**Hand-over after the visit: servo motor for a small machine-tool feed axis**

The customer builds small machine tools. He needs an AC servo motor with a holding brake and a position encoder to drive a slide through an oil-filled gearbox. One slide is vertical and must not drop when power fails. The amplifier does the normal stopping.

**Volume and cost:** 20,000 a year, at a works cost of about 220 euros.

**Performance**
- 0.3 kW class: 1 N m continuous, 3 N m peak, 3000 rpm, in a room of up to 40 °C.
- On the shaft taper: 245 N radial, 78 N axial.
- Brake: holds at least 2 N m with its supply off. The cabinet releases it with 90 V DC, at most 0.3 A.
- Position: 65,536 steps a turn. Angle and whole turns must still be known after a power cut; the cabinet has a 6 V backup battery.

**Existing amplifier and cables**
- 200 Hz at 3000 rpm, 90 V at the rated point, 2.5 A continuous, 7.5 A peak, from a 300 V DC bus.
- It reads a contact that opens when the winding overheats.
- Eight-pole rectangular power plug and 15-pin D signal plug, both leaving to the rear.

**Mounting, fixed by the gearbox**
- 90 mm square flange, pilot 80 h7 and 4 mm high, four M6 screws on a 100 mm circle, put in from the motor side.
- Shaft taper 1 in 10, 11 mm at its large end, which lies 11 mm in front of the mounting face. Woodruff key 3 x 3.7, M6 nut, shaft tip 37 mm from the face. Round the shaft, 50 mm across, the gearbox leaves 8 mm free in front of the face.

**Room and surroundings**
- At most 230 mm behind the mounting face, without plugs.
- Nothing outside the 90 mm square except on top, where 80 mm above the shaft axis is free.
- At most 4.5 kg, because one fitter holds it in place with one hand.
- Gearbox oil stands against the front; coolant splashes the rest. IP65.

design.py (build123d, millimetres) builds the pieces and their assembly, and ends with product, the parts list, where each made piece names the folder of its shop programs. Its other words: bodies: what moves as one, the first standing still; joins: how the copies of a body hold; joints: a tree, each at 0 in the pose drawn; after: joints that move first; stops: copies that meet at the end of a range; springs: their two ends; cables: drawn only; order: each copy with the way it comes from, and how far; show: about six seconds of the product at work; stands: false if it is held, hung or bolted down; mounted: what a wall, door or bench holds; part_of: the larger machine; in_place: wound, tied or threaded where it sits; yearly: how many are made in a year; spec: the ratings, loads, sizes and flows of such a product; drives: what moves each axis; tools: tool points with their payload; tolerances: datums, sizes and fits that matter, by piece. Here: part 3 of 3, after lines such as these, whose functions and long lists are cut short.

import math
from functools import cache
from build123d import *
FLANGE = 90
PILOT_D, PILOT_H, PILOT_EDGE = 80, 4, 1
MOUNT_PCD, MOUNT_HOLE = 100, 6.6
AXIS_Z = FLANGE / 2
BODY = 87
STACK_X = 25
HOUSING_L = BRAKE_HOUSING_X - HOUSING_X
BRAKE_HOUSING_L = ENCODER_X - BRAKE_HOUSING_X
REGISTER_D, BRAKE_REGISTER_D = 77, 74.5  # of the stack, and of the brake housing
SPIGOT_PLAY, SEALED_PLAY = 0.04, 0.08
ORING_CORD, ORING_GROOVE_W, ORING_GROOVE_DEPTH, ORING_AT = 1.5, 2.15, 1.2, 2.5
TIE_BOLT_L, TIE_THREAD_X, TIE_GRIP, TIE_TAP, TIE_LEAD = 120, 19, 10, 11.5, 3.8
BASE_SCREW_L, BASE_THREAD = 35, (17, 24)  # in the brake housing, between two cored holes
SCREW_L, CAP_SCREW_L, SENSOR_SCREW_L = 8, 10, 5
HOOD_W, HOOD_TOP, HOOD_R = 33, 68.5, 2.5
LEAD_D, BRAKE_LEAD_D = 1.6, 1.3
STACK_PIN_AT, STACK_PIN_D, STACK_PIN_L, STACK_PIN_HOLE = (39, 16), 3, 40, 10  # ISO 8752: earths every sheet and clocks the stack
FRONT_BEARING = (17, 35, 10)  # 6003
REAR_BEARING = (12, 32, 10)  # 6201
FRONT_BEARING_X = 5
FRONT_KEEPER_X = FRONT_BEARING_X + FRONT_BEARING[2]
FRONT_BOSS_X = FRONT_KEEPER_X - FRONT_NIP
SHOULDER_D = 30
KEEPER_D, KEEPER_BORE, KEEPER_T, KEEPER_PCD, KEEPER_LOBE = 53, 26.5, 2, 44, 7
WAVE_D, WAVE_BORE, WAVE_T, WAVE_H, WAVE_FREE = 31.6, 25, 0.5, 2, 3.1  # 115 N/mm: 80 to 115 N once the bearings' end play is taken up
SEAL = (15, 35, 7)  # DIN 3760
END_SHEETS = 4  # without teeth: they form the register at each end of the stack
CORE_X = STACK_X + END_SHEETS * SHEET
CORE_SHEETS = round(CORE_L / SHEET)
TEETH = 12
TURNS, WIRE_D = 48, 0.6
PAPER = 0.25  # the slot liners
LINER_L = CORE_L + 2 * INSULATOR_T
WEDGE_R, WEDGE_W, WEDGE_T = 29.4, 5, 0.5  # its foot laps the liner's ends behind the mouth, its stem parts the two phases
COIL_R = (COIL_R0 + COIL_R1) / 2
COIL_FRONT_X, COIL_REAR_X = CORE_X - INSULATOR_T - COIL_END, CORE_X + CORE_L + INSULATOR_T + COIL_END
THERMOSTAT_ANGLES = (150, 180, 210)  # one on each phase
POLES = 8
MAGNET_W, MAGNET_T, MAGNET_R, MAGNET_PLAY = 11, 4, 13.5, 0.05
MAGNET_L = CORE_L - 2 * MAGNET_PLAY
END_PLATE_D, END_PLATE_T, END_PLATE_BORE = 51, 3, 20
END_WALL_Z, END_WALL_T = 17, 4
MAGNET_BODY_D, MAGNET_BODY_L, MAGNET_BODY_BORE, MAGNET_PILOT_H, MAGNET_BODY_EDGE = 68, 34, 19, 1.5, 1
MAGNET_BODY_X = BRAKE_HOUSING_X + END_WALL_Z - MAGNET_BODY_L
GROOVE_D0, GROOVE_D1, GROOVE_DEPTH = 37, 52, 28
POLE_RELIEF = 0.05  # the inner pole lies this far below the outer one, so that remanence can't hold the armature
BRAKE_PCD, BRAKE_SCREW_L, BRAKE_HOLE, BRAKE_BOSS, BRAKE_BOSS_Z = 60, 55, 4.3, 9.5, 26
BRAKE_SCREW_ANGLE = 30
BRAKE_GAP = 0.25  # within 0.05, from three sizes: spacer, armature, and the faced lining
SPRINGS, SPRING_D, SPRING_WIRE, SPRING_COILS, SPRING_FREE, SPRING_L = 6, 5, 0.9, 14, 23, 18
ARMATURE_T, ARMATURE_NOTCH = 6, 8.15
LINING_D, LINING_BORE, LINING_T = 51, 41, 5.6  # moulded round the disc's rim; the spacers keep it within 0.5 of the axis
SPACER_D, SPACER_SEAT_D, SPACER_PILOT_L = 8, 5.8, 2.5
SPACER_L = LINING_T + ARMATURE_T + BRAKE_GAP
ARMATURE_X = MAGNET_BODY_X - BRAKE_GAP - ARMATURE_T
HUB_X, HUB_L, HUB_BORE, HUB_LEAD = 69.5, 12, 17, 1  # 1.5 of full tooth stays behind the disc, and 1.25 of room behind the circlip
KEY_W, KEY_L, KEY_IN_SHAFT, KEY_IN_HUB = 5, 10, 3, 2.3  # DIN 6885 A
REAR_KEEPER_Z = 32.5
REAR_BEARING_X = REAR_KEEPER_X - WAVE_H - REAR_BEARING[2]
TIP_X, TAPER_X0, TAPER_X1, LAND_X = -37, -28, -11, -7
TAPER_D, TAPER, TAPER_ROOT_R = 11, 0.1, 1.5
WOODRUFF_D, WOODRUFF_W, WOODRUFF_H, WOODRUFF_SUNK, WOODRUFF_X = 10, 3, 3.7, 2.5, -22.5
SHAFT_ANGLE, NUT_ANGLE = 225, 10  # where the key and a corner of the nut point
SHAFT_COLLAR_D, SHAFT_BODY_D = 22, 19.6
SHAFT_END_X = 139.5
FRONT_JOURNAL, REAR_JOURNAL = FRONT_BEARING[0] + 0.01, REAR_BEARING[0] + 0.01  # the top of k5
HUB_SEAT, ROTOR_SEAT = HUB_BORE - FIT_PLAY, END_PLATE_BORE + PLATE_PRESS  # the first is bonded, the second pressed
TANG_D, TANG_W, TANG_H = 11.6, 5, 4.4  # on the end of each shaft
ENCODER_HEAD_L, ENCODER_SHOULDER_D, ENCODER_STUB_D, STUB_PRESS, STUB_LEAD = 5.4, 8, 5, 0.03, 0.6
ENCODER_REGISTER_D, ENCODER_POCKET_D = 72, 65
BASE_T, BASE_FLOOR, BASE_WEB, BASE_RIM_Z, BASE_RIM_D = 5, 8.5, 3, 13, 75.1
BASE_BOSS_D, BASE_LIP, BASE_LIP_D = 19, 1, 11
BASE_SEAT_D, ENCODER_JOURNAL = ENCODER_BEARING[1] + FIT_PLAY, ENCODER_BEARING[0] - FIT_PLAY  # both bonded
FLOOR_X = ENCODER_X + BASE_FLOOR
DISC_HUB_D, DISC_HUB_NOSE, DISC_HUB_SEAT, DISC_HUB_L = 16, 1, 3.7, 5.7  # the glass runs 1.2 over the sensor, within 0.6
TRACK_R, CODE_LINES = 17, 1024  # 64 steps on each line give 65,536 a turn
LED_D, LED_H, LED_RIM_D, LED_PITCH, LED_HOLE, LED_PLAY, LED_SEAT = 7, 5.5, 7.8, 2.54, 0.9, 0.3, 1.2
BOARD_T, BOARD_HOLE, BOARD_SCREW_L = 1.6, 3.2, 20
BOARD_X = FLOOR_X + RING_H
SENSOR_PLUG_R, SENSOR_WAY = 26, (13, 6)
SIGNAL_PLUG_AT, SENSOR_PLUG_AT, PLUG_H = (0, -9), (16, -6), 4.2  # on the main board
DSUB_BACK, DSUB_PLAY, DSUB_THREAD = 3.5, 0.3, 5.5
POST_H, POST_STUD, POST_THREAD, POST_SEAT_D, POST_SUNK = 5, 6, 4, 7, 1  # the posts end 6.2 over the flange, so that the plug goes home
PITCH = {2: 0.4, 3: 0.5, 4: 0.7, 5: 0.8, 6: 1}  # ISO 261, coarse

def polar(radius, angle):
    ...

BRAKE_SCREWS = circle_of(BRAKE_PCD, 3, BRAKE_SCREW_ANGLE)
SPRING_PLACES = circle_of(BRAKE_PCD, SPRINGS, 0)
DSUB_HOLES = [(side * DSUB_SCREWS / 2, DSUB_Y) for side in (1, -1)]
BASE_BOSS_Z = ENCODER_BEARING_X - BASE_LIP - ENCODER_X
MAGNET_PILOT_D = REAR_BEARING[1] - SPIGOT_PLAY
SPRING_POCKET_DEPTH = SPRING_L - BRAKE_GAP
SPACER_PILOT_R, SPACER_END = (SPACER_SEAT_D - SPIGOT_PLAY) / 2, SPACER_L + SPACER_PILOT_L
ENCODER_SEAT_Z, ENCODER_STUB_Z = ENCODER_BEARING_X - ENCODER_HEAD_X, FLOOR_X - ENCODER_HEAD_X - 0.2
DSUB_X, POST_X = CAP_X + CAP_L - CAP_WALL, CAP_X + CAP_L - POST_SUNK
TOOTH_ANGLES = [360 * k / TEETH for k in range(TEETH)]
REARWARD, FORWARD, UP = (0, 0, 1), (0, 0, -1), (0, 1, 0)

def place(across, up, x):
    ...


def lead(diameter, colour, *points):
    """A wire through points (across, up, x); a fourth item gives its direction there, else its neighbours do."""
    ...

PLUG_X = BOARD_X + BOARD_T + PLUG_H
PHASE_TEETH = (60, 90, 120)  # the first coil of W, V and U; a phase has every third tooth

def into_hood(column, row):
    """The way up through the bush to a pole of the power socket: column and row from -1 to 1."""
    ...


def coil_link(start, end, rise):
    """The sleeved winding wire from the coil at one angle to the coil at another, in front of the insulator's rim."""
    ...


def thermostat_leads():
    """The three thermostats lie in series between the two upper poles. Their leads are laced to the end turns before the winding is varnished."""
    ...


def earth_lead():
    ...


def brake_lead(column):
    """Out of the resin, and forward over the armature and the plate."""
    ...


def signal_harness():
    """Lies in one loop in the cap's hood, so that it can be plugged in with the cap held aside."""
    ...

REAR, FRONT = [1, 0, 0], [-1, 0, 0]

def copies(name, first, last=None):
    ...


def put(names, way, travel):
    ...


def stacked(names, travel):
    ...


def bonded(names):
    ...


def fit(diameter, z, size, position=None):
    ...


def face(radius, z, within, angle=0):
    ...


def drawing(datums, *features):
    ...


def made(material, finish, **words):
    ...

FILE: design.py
STATOR_STACK = copies("End lamination", END_SHEETS) + copies("Stator lamination", CORE_SHEETS) + copies("End lamination", END_SHEETS + 1, 2 * END_SHEETS)
ROTOR_STACK = copies("Rotor lamination", CORE_SHEETS)
KEY_WAY = [0, *polar(1, SHAFT_ANGLE)]
HUB_KEY_WAY = [0, *polar(1, SHAFT_ANGLE + 90)]
JOINT_R = BODY / 2 - 2  # lies on the joint faces
K6 = [-0.013, 0.003]  # ISO 286, for the front bearing's seat

MADE = {
    "Flange bracket": made("aluminium A380", "aluminium", inside="black paint"),
    "Connector housing": made("aluminium A380", "black paint"),
    "Brake housing": made("aluminium A380", "black paint"),
    "Encoder base": made("aluminium A380", "black paint"),
    "Cap": made("PBT-GF30", "#ee4a50 plastic"),
    "Cap gasket": made("rubber NBR", "black rubber"),
    "Lead bush": made("silicone", "grey rubber"),
    "Bearing keeper": made("steel DC01", "zinc steel"),
    "End lamination": made("electrical steel M400-50A", "black paint"),  # only the outside of the baked stack is painted
    "Stator lamination": made("electrical steel M400-50A", "black paint"),  # likewise
    "Stator insulator": made("PBT-GF30 V0", "#e8e0c8 plastic"),
    "Shaft": made("steel C45", "bright steel"),
    "Rotor lamination": made("electrical steel M400-50A", "steel"),
    "Rotor end plate": made("stainless steel 304", "stainless steel"),
    "Brake magnet body": made("sintered steel", "blackened steel"),  # of plain iron powder, without carbon
    "Brake armature": made("sintered steel", "steel"),  # likewise
    "Brake spring": made("spring steel", "blackened steel"),
    "Brake spacer": made("free-cutting steel 11SMnPb30", "blackened steel"),
    "Brake disc": made("steel DC01", "steel"),
    "Brake lining": made("bakelite", "#5a4a3a plastic"),  # a phenolic friction compound for holding brakes, 0.35 or more on dry steel up to 200 C
    "Brake plate": made("steel DC01", "steel"),
    "Brake hub": made("sintered steel", "steel"),
    "Encoder coupling": made("PPSU", "#c8a050 plastic", flexible=True),
    "Encoder shaft": made("stainless steel 303", "stainless steel"),
    "Disc hub": made("aluminium 6061-T6", "aluminium"),
    "Dust ring": made("PBT-GF30", "black plastic"),
    "Main board": made("FR4", "green"),
    "Sensor board": made("FR4", "green"),
}

LOCKED = "with thread-locking patch"

BOUGHT = {
    "Shaft seal": {"bought": "rotary shaft seal 15 x 35 x 7, type A, nbr", "material": "rubber", "finish": "black rubber", "grams": 11},
    "Front bearing outer ring": {"bought": "BEARING 6003"},  # 6003-2RS/C3: sealed, greased for life, with the wider clearance that its tight seats need
    "Front bearing inner ring": {"bought": "BEARING 6003"},
    "Rear bearing outer ring": {"bought": "BEARING 6201"},  # 6201-2RS/C3, likewise
    "Rear bearing inner ring": {"bought": "BEARING 6201"},
    "Encoder bearing outer ring": {"bought": "BEARING 686"},  # a pair matched back to back: the disc hub closes the inner rings, which preloads it
    "Encoder bearing inner ring": {"bought": "BEARING 686"},
    "Wave washer": {"bought": f"wave spring washer for bearing 6201, {WAVE_D} x {WAVE_BORE} x {WAVE_T}, {WAVE_FREE} free, 125 N at {WAVE_H}", "material": "spring steel", "finish": "bright steel", "grams": 1.1, "flexible": True},
    "Circlip": {"bought": "shaft circlip DIN 471 17 x 1, groove 16.2 x 1.1", "material": "spring steel", "finish": "blackened spring steel", "grams": 0.8, "flexible": True},
    "Woodruff key": {"bought": "Woodruff key DIN 6888 3 x 3.7", "material": "steel C45", "finish": "bright steel", "grams": 0.6},
    "Hub key": {"bought": f"parallel key DIN6885 A 5 x 5 x {KEY_L}, steel C45", "material": "steel C45", "finish": "bright steel", "grams": 1.7},
    "Spring washer": {"bought": "spring lock washer M6, DIN 7980, square section, 6.1 x 9.9 x 1.6", "material": "zinc steel", "finish": "zinc steel", "grams": 0.5},
    "Earth washer": {"bought": "spring lock washer M3, DIN 7980, square section, 3.1 x 5.6 x 1", "material": "zinc steel", "finish": "zinc steel", "grams": 0.1},
    "Stack pin": {"bought": f"slotted spring pin ISO 8752 {STACK_PIN_D} x {STACK_PIN_L}, heavy duty, 6.32 kN", "material": "spring steel", "finish": "oiled spring steel", "grams": 1.3, "flexible": True},
    "Shaft nut": {"bought": "ISO4032 M6", "finish": "zinc steel"},
    "Rotor rod": {"bought": "ISO2338 4x35", "material": "stainless steel 304"},
    "Rotor magnet": {"bought": f"neodymium block magnet N42SH {MAGNET_W} x {MAGNET_T} x {MAGNET_L:g}, nickel plated", "material": "neodymium", "finish": "nickel", "grams": 9.2},
    "Slot liner": {"bought": f"aramid slot paper {PAPER} mm, class H, folded, {LINER_L:g} long", "material": "aramid paper", "finish": "#e8dcb8 plastic", "grams": 0.2},
    "Slot wedge": {"bought": f"slot wedge with phase barrier, T section {WEDGE_W} wide, class F, {LINER_L:g} long", "material": "glass polyester", "finish": "white plastic", "grams": 0.4},
    "Stator coil": {"bought": f"enamelled copper wire {WIRE_D} mm, class F, {TURNS} turns", "material": "copper", "finish": "copper", "grams": 11.5},
    "Thermostat": {"bought": "miniature bimetal thermostat for windings, 140 C, opens when hot, in two insulating sleeves, 4 kV", "material": "steel in PPS", "finish": "white plastic", "grams": 0.6},
    "Brake coil": {"bought": "self-bonding enamelled copper wire 0.16 mm, 4500 turns, taped, for 90 V DC 15 W", "material": "copper", "finish": "copper", "grams": 115},
    "Brake potting": {"bought": "epoxy potting resin, class F", "material": "epoxy", "finish": "#3a2a1a plastic", "grams": 10},
    "Code disc": {"bought": f"chrome-on-glass encoder disc 42 x 10 x 1, absolute: {CODE_LINES} lines and 11 Gray code tracks, chrome toward the sensor", "material": "glass", "finish": "clear", "grams": 3.3},
    "Emitter": {"bought": f"infrared LED 850 nm with collimating lens, for encoders, {LED_D} mm, 50 mA, 125 C", "material": "steel and glass", "finish": "nickel", "grams": 0.6},
    "Turn magnet": {"bought": "ring magnet 10 x 5 x 3, magnetised across, neodymium N35SH", "material": "neodymium", "finish": "nickel", "grams": 1.3},
    "Power socket": {"bought": "panel connector, 8 crimp pins, keyed, 400 V 10 A, IP67, with flange seal", "material": "PBT with brass pins", "finish": "black plastic", "grams": 6},
    "Signal socket": {
        "bought": "D-sub 15 panel connector, pins, IP67, with flange seal", "material": "zinc shell with brass pins", "finish": "nickel", "grams": 14,
        "threads": [{"male": False, "d": 3, "pitch": PITCH[3], "from": [x, 0, 0], "to": [x, 0, -DSUB_THREAD]} for x, _ in DSUB_HOLES],
    },
    "Jack post": {
        "bought": "male-female hexagon standoff M3 x 5 + 6, 5.5 across flats, brass", "material": "brass", "finish": "nickel", "grams": 1.2,
        "threads": [{"male": True, "d": 3, "pitch": PITCH[3], "from": [0, 0, 0], "to": [0, 0, -POST_STUD]}, {"male": False, "d": 3, "pitch": PITCH[3], "from": [0, 0, POST_H], "to": [0, 0, POST_H - POST_THREAD]}],
    },
    "Earth terminal": {"bought": "crimp ring terminal M3, bare, 0.5-1.5 mm2", "material": "copper, tinned", "finish": "tin", "grams": 0.4},
    "Encoder O-ring": {"bought": f"ORING {ENCODER_REGISTER_D - 2 * ORING_CORD:g}x{ORING_CORD}"},
    "Screw seal ring": {"bought": "bonded seal M3, 3.1 x 6.3 x 1, nitrile", "material": "zinc steel", "finish": "zinc steel", "grams": 0.11},
    "Screw seal lip": {"bought": "bonded seal M3, 3.1 x 6.3 x 1, nitrile", "material": "rubber", "finish": "black", "grams": 0.01},
    "Tie bolt": {"bought": f"ISO4762 M5x{TIE_BOLT_L}"},
    "Brake screw": {"bought": f"ISO4762 M4x{BRAKE_SCREW_L} {LOCKED}"},
    "Encoder screw": {"bought": f"ISO4762 M3x{BASE_SCREW_L}"},
    "Board screw": {"bought": f"ISO4762 M3x{BOARD_SCREW_L} {LOCKED}"},
    **{name: {"bought": f"ISO4762 M3x{SCREW_L} {LOCKED}"} for name in ("Keeper screw", "Socket screw")},
    "Cap screw": {"bought": f"ISO4762 M3x{CAP_SCREW_L} {LOCKED}"},
    "Earth screw": {"bought": f"ISO4762 M3x{SCREW_L}"},
    "Sensor screw": {"bought": f"ISO4762 M2x{SENSOR_SCREW_L} {LOCKED}"},
}

product = {
    "name": "AC servo motor with holding brake",
    "yearly": 20000,
    "pieces": {**{name: {"folder": name.lower().replace(" ", "_"), **piece} for name, piece in MADE.items()}, **BOUGHT},
    "bodies": {
        "frame": ["Flange bracket-1"],
        "rotor": [
            "Shaft-1", "Woodruff key-1", "Spring washer-1", "Shaft nut-1", *copies("Circlip", 2), "Front bearing inner ring-1", "Rear bearing inner ring-1",
            *copies("Rotor end plate", 2), *ROTOR_STACK, *copies("Rotor rod", POLES), *copies("Rotor magnet", POLES),
            "Brake hub-1", "Hub key-1", "Brake disc-1", "Brake lining-1",  # the disc also floats along the hub's spline
            "Encoder coupling-1", "Encoder shaft-1", *copies("Encoder bearing inner ring", 2), "Disc hub-1", "Code disc-1", "Turn magnet-1",  # the coupling also slides along the tangs
        ],
        "armature": ["Brake armature-1"],
    },
    "joins": [
        # The laminations carry a bonding varnish and are baked into stacks; the impregnating resin holds insulators, liners, coils, wedges and magnets, and sets the centred rotor stack on its rods.
        *bonded(STATOR_STACK),
        *bonded(ROTOR_STACK),
        [STATOR_STACK[0], "Flange bracket-1", "glue"],  # flange sealant: it seals, and the tie bolts hold
        [STATOR_STACK[-1], "Connector housing-1", "glue"],  # likewise
        *[["Brake housing-1", name, "glue"] for name in ("Connector housing-1", "Encoder base-1")],  # likewise, all round the bolts' holes
        ["Lead bush-1", "Connector housing-1", "glue"],
        *[["Stack pin-1", name, "press"] for name in (*STATOR_STACK, "Connector housing-1")],
        ["Stator insulator-1", "Stator lamination-1", "glue"],
        ["Stator insulator-2", f"Stator lamination-{CORE_SHEETS}", "glue"],
        *[[name, "Stator insulator-2", "glue"] for name in copies("Slot liner", TEETH) + copies("Stator coil", TEETH)],
        *[[wedge, coil, "glue"] for wedge, coil in zip(copies("Slot wedge", TEETH), copies("Stator coil", TEETH))],
        *[[name, f"Stator coil-{TOOTH_ANGLES.index(angle) + 1}", "glue"] for name, angle in zip(copies("Thermostat", 3), THERMOSTAT_ANGLES)],
        *[[name, "Rotor end plate-1", "glue"] for name in copies("Rotor magnet", POLES)],
        *[[name, ROTOR_STACK[0], "glue"] for name in copies("Rotor rod", POLES)],
        *[[plate, "Shaft-1", "press"] for plate in copies("Rotor end plate", 2)],
        *[[name, plate, "press"] for name in copies("Rotor rod", POLES) for plate in copies("Rotor end plate", 2)],
        ["Front bearing inner ring-1", "Shaft-1", "press"],
        ["Rear bearing inner ring-1", "Shaft-1", "press"],
        ["Woodruff key-1", "Shaft-1", "press"],
        ["Shaft seal-1", "Flange bracket-1", "press"],  # its rubber is oversize as sold, and is drawn as fitted
        ["Brake coil-1", "Brake potting-1", "glue"],
        ["Brake potting-1", "Brake magnet body-1", "glue"],
        ["Brake lining-1", "Brake disc-1", "overmould"],
        ["Brake hub-1", "Shaft-1", "glue"],  # retaining compound takes the play out of bore and key
        ["Encoder coupling-1", "Shaft-1", "press"],  # lightly, by its sprung jaw: it stays there when the encoder is drawn off
        *[[name, "Encoder base-1", "glue"] for name in copies("Encoder bearing outer ring", 2)],
        *[[name, "Encoder shaft-1", "glue"] for name in copies("Encoder bearing inner ring", 2)],
        ["Disc hub-1", "Encoder shaft-1", "press"],
        ["Code disc-1", "Disc hub-1", "glue"],
        ["Turn magnet-1", "Encoder shaft-1", "glue"],
        ["Emitter-1", "Main board-1", "solder"],
    ],
    "joints": [
        {"name": "brake", "type": "slide", "on": "frame", "moves": "armature", "at": place(0, 0, ARMATURE_X), "axis": REAR, "range": [0, BRAKE_GAP]},
        {"name": "shaft", "type": "hinge", "on": "frame", "moves": "rotor", "at": place(0, 0, FRONT_BEARING_X), "axis": REAR, "after": {"brake": BRAKE_GAP}},
    ],
    "stops": [
        {"joint": "brake", "at": 0, "between": ["Brake armature-1", "Brake lining-1"]},
        {"joint": "brake", "at": BRAKE_GAP, "between": ["Brake armature-1", "Brake magnet body-1"]},
    ],
    "springs": [
        {"copy": name, "from": ["armature", place(*at, ARMATURE_X + ARMATURE_T)], "to": ["frame", place(*at, MAGNET_BODY_X + SPRING_POCKET_DEPTH)]}
        for name, at in zip(copies("Brake spring", SPRINGS), SPRING_PLACES)
    ],
    "drives": [
        {"joint": "shaft", "by": ["Stator coil-1", "Rotor magnet-1"], "rated": 1, "peak": 3, "speed": 3000 * 6, "brake": True},
    ],
    "tools": [{"on": "Shaft-1", "at": place(0, 0, WOODRUFF_X), "payload_kg": 25}],
    # Supply rails, all from the amplifier in the machine's cabinet, which also holds the brake's rectifier and the stop circuit:
    #   power socket, upper row: the three thermostats, to an isolated input; the amplifier also limits I2t, which acts first at the peak current
    #   power socket, middle row: U, V, W, 90 V 200 Hz, 2.5 A rated and 7.5 A peak; 0.5 mm2 leads in glass sleeving to three chains of four coils, joined in a star
    #   power socket, lower row: the brake coil, 90 V DC 0.17 A, by the two yellow leads; earth, to its own screw in the connector housing
    #   earth goes on through the stack pin to the core, and through the bare joint faces and tie bolts to the other castings
    #   signal socket: 5 V 0.15 A, 6 V 20 uA from the backup battery (drawn on only while the 5 V is off), data and request pairs (RS-422), by an eight-core harness to J1 of the main board
    #   main board: J2 to the sensor board; the emitter is soldered in. No lead passes from the motor into the encoder
    "cables": [
        *[
            lead(LEAD_D, colour, (*polar(COIL_R - 1, angle - 4), COIL_REAR_X, REARWARD), *into_hood(column, 0))
            for angle, column, colour in zip(PHASE_TEETH, (1, 0, -1), ("black plastic", "white plastic", "red plastic"))
        ],
        *[coil_link(first + 90 * k, first + 90 * (k + 1), 3.5 + 0.8 * phase) for phase, first in enumerate(PHASE_TEETH) for k in range(3)],
        *[coil_link(first + 270, first + 300, 2.7) for first in PHASE_TEETH[:2]],
        earth_lead(),
        brake_lead(-1),
        brake_lead(1),
        *thermostat_leads(),
        lead(
            0.8, "grey plastic",
            (0, -SENSOR_PLUG_R, FLOOR_X + BOARD_T + PLUG_H, REARWARD), (0, -SENSOR_PLUG_R, BOARD_X + 2, REARWARD),
            (SENSOR_PLUG_AT[0] - 4, SENSOR_PLUG_AT[1] - 4, PLUG_X + 4.5, (1, 1, 0)), (*SENSOR_PLUG_AT, PLUG_X, FORWARD),
        ),
        signal_harness(),
    ],
    "order": [
        {"group": "rotor", "steps": [
            {"put": ["Shaft-1"]},
            put("Rotor end plate-1", REAR, 125),
            put(copies("Rotor rod", POLES), REAR, 40),
            *stacked(ROTOR_STACK, 120),
            put(copies("Rotor magnet", POLES), REAR, 35),
            put("Rotor end plate-2", REAR, 95),
            put("Hub key-1", HUB_KEY_WAY, 10),
            put("Brake hub-1", REAR, 75),
            put("Circlip-2", REAR, 60),  # the rotor is then balanced by drilling its end plates
        ]},
        {"group": "stator", "steps": [
            {"put": STATOR_STACK[:1]},
            *stacked(STATOR_STACK[1:], 5),
            put("Stack pin-1", REAR, 45),
            put("Stator insulator-1", FRONT, 25),
            put("Stator insulator-2", REAR, 25),
            put(copies("Slot liner", TEETH), REAR, 45),
            {"put": copies("Stator coil", TEETH), "in_place": "wound"},
            put(copies("Slot wedge", TEETH), REAR, 45),
            put(copies("Thermostat", 3), REAR, 10),
        ]},
        {"group": "connector housing", "steps": [
            {"put": ["Connector housing-1"]},
            put("Earth terminal-1", FRONT, 25),
            put("Earth washer-1", FRONT, 25),
            put("Earth screw-1", FRONT, 30),
            put("Lead bush-1", [0, 0, -1], 20),
        ]},
        {"group": "friction disc", "steps": [{"put": ["Brake disc-1"]}, put("Brake lining-1", FRONT, 10)]},
        {"group": "brake magnet", "steps": [{"put": ["Brake magnet body-1"]}, put("Brake coil-1", FRONT, 35), {"put": ["Brake potting-1"], "in_place": "poured"}]},
        {"group": "rear housings", "steps": [
            {"put": ["Brake housing-1"]},
            put("@brake magnet", FRONT, 30),
            put(copies("Brake spring", SPRINGS) + copies("Brake spacer", 3), FRONT, 25),
            put("Brake armature-1", FRONT, 15),
            put("@friction disc", FRONT, 15),  # on a mandrel in the bearing bore; the springs then hold it centred
            put("Brake plate-1", FRONT, 15),
            put(copies("Brake screw", 3), FRONT, 60),
            put("@connector housing", FRONT, 45),  # the brake's leads pass in its channel, and are threaded through the bush from its open front
        ]},
        {"group": "rotor with brake", "steps": [
            {"put": ["@rotor"]},  # it stands with the shaft's collar on the press's anvil, so that no bearing carries the force
            put("@rear housings", REAR, 95),  # the shaft is turned until the hub enters the disc
            put(["Rear bearing outer ring-1", "Rear bearing inner ring-1"], REAR, 30),  # pressed by its inner ring
            put("Wave washer-1", REAR, 20),
            put("Bearing keeper-2", REAR, 20),
            put(copies("Keeper screw", 4, 6), REAR, 25),
        ]},
        {"group": "main board", "steps": [{"put": ["Main board-1"]}, put("Emitter-1", FRONT, 10)]},
        {"group": "encoder", "steps": [
            {"put": ["Encoder base-1"]},
            *[put([f"Encoder bearing outer ring-{k}", f"Encoder bearing inner ring-{k}"], REAR, 20) for k in (1, 2)],
            put("Encoder shaft-1", FRONT, 25),
            put("Sensor board-1", REAR, 15),
            put(copies("Sensor screw", 2), REAR, 15),
            put("Disc hub-1", REAR, 15),
            put("Code disc-1", REAR, 15),
            put("Turn magnet-1", REAR, 15),
            put("Dust ring-1", REAR, 20),
            put("@main board", REAR, 15),
            put(copies("Board screw", 3), REAR, 25),
            put("Encoder O-ring-1", FRONT, 10),
        ]},
        {"group": "cap", "steps": [{"put": ["Cap-1"]}, put("Signal socket-1", FRONT, 60), put(copies("Jack post", 2), REAR, 12)]},
        {"put": ["Flange bracket-1"]},
        put(["Front bearing outer ring-1", "Front bearing inner ring-1"], REAR, 30),
        put("Bearing keeper-1", REAR, 20),
        put(copies("Keeper screw", 3), REAR, 25),
        put("@stator", REAR, 20),
        # The ram bears on the shaft's rear end, and a sleeve in the seal's bore backs the front bearing's inner ring.
        put("@rotor with brake", REAR, 110),  # the stator's leads are started in the bush and drawn through as it closes
        put("Circlip-1", FRONT, 50),
        put(copies("Tie bolt", 4), REAR, 150),
        put("Power socket-1", REAR, 30),  # once the eight pins are pushed in; the leads are sealed in the bush, and their slack stays in the hood
        put(copies("Socket screw", 2), REAR, 25),
        put("Encoder coupling-1", REAR, 20),
        put("@encoder", REAR, 20),
        *[put([f"Screw seal ring-{k}", f"Screw seal lip-{k}"], REAR, 15) for k in range(1, 5)],
        put(copies("Encoder screw", 4), REAR, 45),
        put("Cap gasket-1", REAR, 25),
        put("@cap", REAR, 30),
        *[put([f"Screw seal ring-{k}", f"Screw seal lip-{k}"], REAR, 15) for k in range(5, 9)],
        put(copies("Cap screw", 4), REAR, 20),
        put("Shaft seal-1", FRONT, 45),
        put("Woodruff key-1", KEY_WAY, 10),
        put("Spring washer-1", FRONT, 15),
        put("Shaft nut-1", FRONT, 15),
    ],

    "show": [
        {"move": {"brake": BRAKE_GAP}, "seconds": 0.4},
        {"move": {"shaft": 1080}, "seconds": 2.2},
        *[{"move": {"shaft": 1080 - 90 * k}, "seconds": 0.5} for k in (1, 2, 3)],
        {"move": {"shaft": 0}, "seconds": 1.6},
        {"move": {"brake": 0}, "seconds": 0.4},
    ],
    "tolerances": {
        "Flange bracket": drawing(
            [[PILOT_D / 2 + 2, 0, 0], [PILOT_D / 2, 0, -PILOT_H / 2]],
            fit(PILOT_D, -PILOT_H / 2, "h7"), fit(SEAL[1], -PILOT_H / 2, "H8", 0.05), fit(FRONT_BEARING[1], FRONT_KEEPER_X - 3, K6, 0.04), fit(REGISTER_D - SPIGOT_PLAY, STACK_X + 0.5, "h7", 0.04),
            face(SHOULDER_D / 2 + 1, FRONT_BEARING_X, 0.03), face(FRONT_BEARING[1] / 2 + 2, FRONT_BOSS_X, 0.03), face(JOINT_R, STACK_X, 0.05),
        ),
        "Connector housing": drawing(
            [[JOINT_R, 0, 0], [*polar((REGISTER_D - SPIGOT_PLAY) / 2, 45), -0.5]],
            fit(REGISTER_D - SPIGOT_PLAY, -0.5, "h7"), fit(BRAKE_REGISTER_D - SPIGOT_PLAY, HOUSING_L + 1, "h7", 0.04), face(JOINT_R, HOUSING_L, 0.05),
        ),
        "Brake housing": drawing(
            [[JOINT_R, 0, 0], [*polar(BRAKE_REGISTER_D / 2, 45), 2]],
            fit(BRAKE_REGISTER_D, 2, "H7"), fit(REAR_BEARING[1], REAR_KEEPER_Z - 5, "H6", 0.02), fit(ENCODER_REGISTER_D, BRAKE_HOUSING_L - ORING_AT, "H7", 0.04),
            face(KEEPER_PCD / 2, END_WALL_Z, 0.05), face(REAR_BEARING[1] / 2 + 2, REAR_KEEPER_Z, 0.05), face(JOINT_R, BRAKE_HOUSING_L, 0.05),
        ),
        "Encoder base": drawing(
            [[JOINT_R, 0, 0], [(ENCODER_REGISTER_D - SEALED_PLAY) / 2, 0, -0.5]],
            fit(ENCODER_REGISTER_D - SEALED_PLAY, -0.5, "js7"), fit(BASE_SEAT_D, BASE_FLOOR - 3, "H7", 0.04),
            face(TRACK_R, BASE_FLOOR, 0.03), face((BASE_LIP_D + BASE_SEAT_D) / 4, BASE_BOSS_Z + BASE_LIP, 0.03),
        ),
        "Shaft": drawing(  # the taper is ground to a ring gauge, in one holding with the journals
            [[SHAFT_COLLAR_D / 2 - 1, 0, FRONT_KEEPER_X], [FRONT_JOURNAL / 2, 0, FRONT_KEEPER_X - 3]],
            fit(FRONT_JOURNAL, FRONT_KEEPER_X - 3, "h5"), fit(REAR_JOURNAL, REAR_BEARING_X + 3, "h5", 0.02), fit(SEAL[0], 0, "h8", 0.02), fit(TAPER_D, TAPER_X1 + 1, "h6", 0.02),
            fit(ROTOR_SEAT, CORE_X, "h5", 0.02), fit(HUB_SEAT, HUB_X + 1, "h6", 0.02),
            face(HUB_SEAT / 2 + 0.5, HUB_X, 0.1), face(REAR_JOURNAL / 2 + 1, REAR_BEARING_X, 0.05), face(TANG_W - 1, SHAFT_END_X, 0.1),
            *[face(TANG_W / 2, SHAFT_END_X - TANG_H / 2, 0.02, angle) for angle in (90, 270)],
        ),
        "Rotor end plate": drawing([[END_PLATE_BORE / 2 + 2, 0, 0], [END_PLATE_BORE / 2, 0, 1]], fit(END_PLATE_BORE, 1, "H6")),
        "Brake hub": drawing([[HUB_BORE / 2 + 2, 0, 0], [HUB_BORE / 2, 0, 1]], fit(HUB_BORE, 1, "H7"), face(HUB_BORE / 2 + 2, HUB_L, 0.08)),
        "Brake magnet body": drawing(
            [[*polar(BRAKE_PCD / 2, BRAKE_SCREW_ANGLE / 2), 0], [MAGNET_PILOT_D / 2, 0, MAGNET_BODY_L + 0.5]],
            fit(MAGNET_PILOT_D, MAGNET_BODY_L + 0.5, "h7"), face(KEEPER_PCD / 2, MAGNET_BODY_L, 0.05), face(GROOVE_D0 / 2 - 2, POLE_RELIEF, 0.01),
            *[{"at": [*at, 1], "size": "H10", "position": 0.05} for at in BRAKE_SCREWS],
        ),
        "Brake spacer": drawing([[SPACER_D / 2 - 1, 0, 0], [SPACER_D / 2, 0, 1]], fit(SPACER_D, 1, "h8"), fit(2 * SPACER_PILOT_R, SPACER_L + 1, "h8"), face(SPACER_D / 2 - 0.5, SPACER_L, 0.015)),
        "Brake armature": drawing([[LINING_D / 2, 0, 0], [MAGNET_BODY_BORE / 2, 0, ARMATURE_T - 1]], face(LINING_D / 2, ARMATURE_T, 0.01)),
        "Brake lining": drawing([[LINING_D / 2 - 1, 0, 0], [LINING_D / 2, 0, 1]], face(LINING_D / 2 - 1, LINING_T, 0.025)),
        "Encoder shaft": drawing(
            [[ENCODER_SHOULDER_D / 2 - 0.5, 0, ENCODER_SEAT_Z], [ENCODER_JOURNAL / 2, 0, ENCODER_SEAT_Z + 1]],
            fit(ENCODER_JOURNAL, ENCODER_SEAT_Z + 1, "h7"), fit(ENCODER_STUB_D + STUB_PRESS, ENCODER_STUB_Z + 1, "h6", 0.02), face(0, 0, 0.1),
            *[face(TANG_W / 2, TANG_H / 2, 0.02, angle) for angle in (0, 180)],
        ),
        "Disc hub": drawing([[ENCODER_SHOULDER_D / 2 - 0.5, 0, 0], [ENCODER_STUB_D / 2, 0, 1]], fit(ENCODER_STUB_D, 1, "H7"), face(DISC_HUB_D / 2 - 1, DISC_HUB_SEAT, 0.03)),
    },
    "stands": False,
    "mounted": ["Flange bracket-1"],
    "part_of": "machine tool feed axis",
    "spec": {
        "size": [POST_X + POST_H - TIP_X, FLANGE, AXIS_Z + HOOD_TOP],
        "grams": 4000,
        "volts": 90,
        "watts": 300,
        "ip": 65,
        "rpm": 3000,
        "mates": [["Flange bracket-1", f"PCD {MOUNT_PCD}"]],
        "loads": [
            {"on": "Shaft-1", "newtons": 245, "way": [0, 0, -1], "at": place(0, 0, WOODRUFF_X)},
            {"on": "Shaft-1", "newtons": 78, "way": REAR, "at": place(0, 0, TAPER_X0)},
            {"joint": "shaft", "newton_metres": 3},
        ],
    },
}
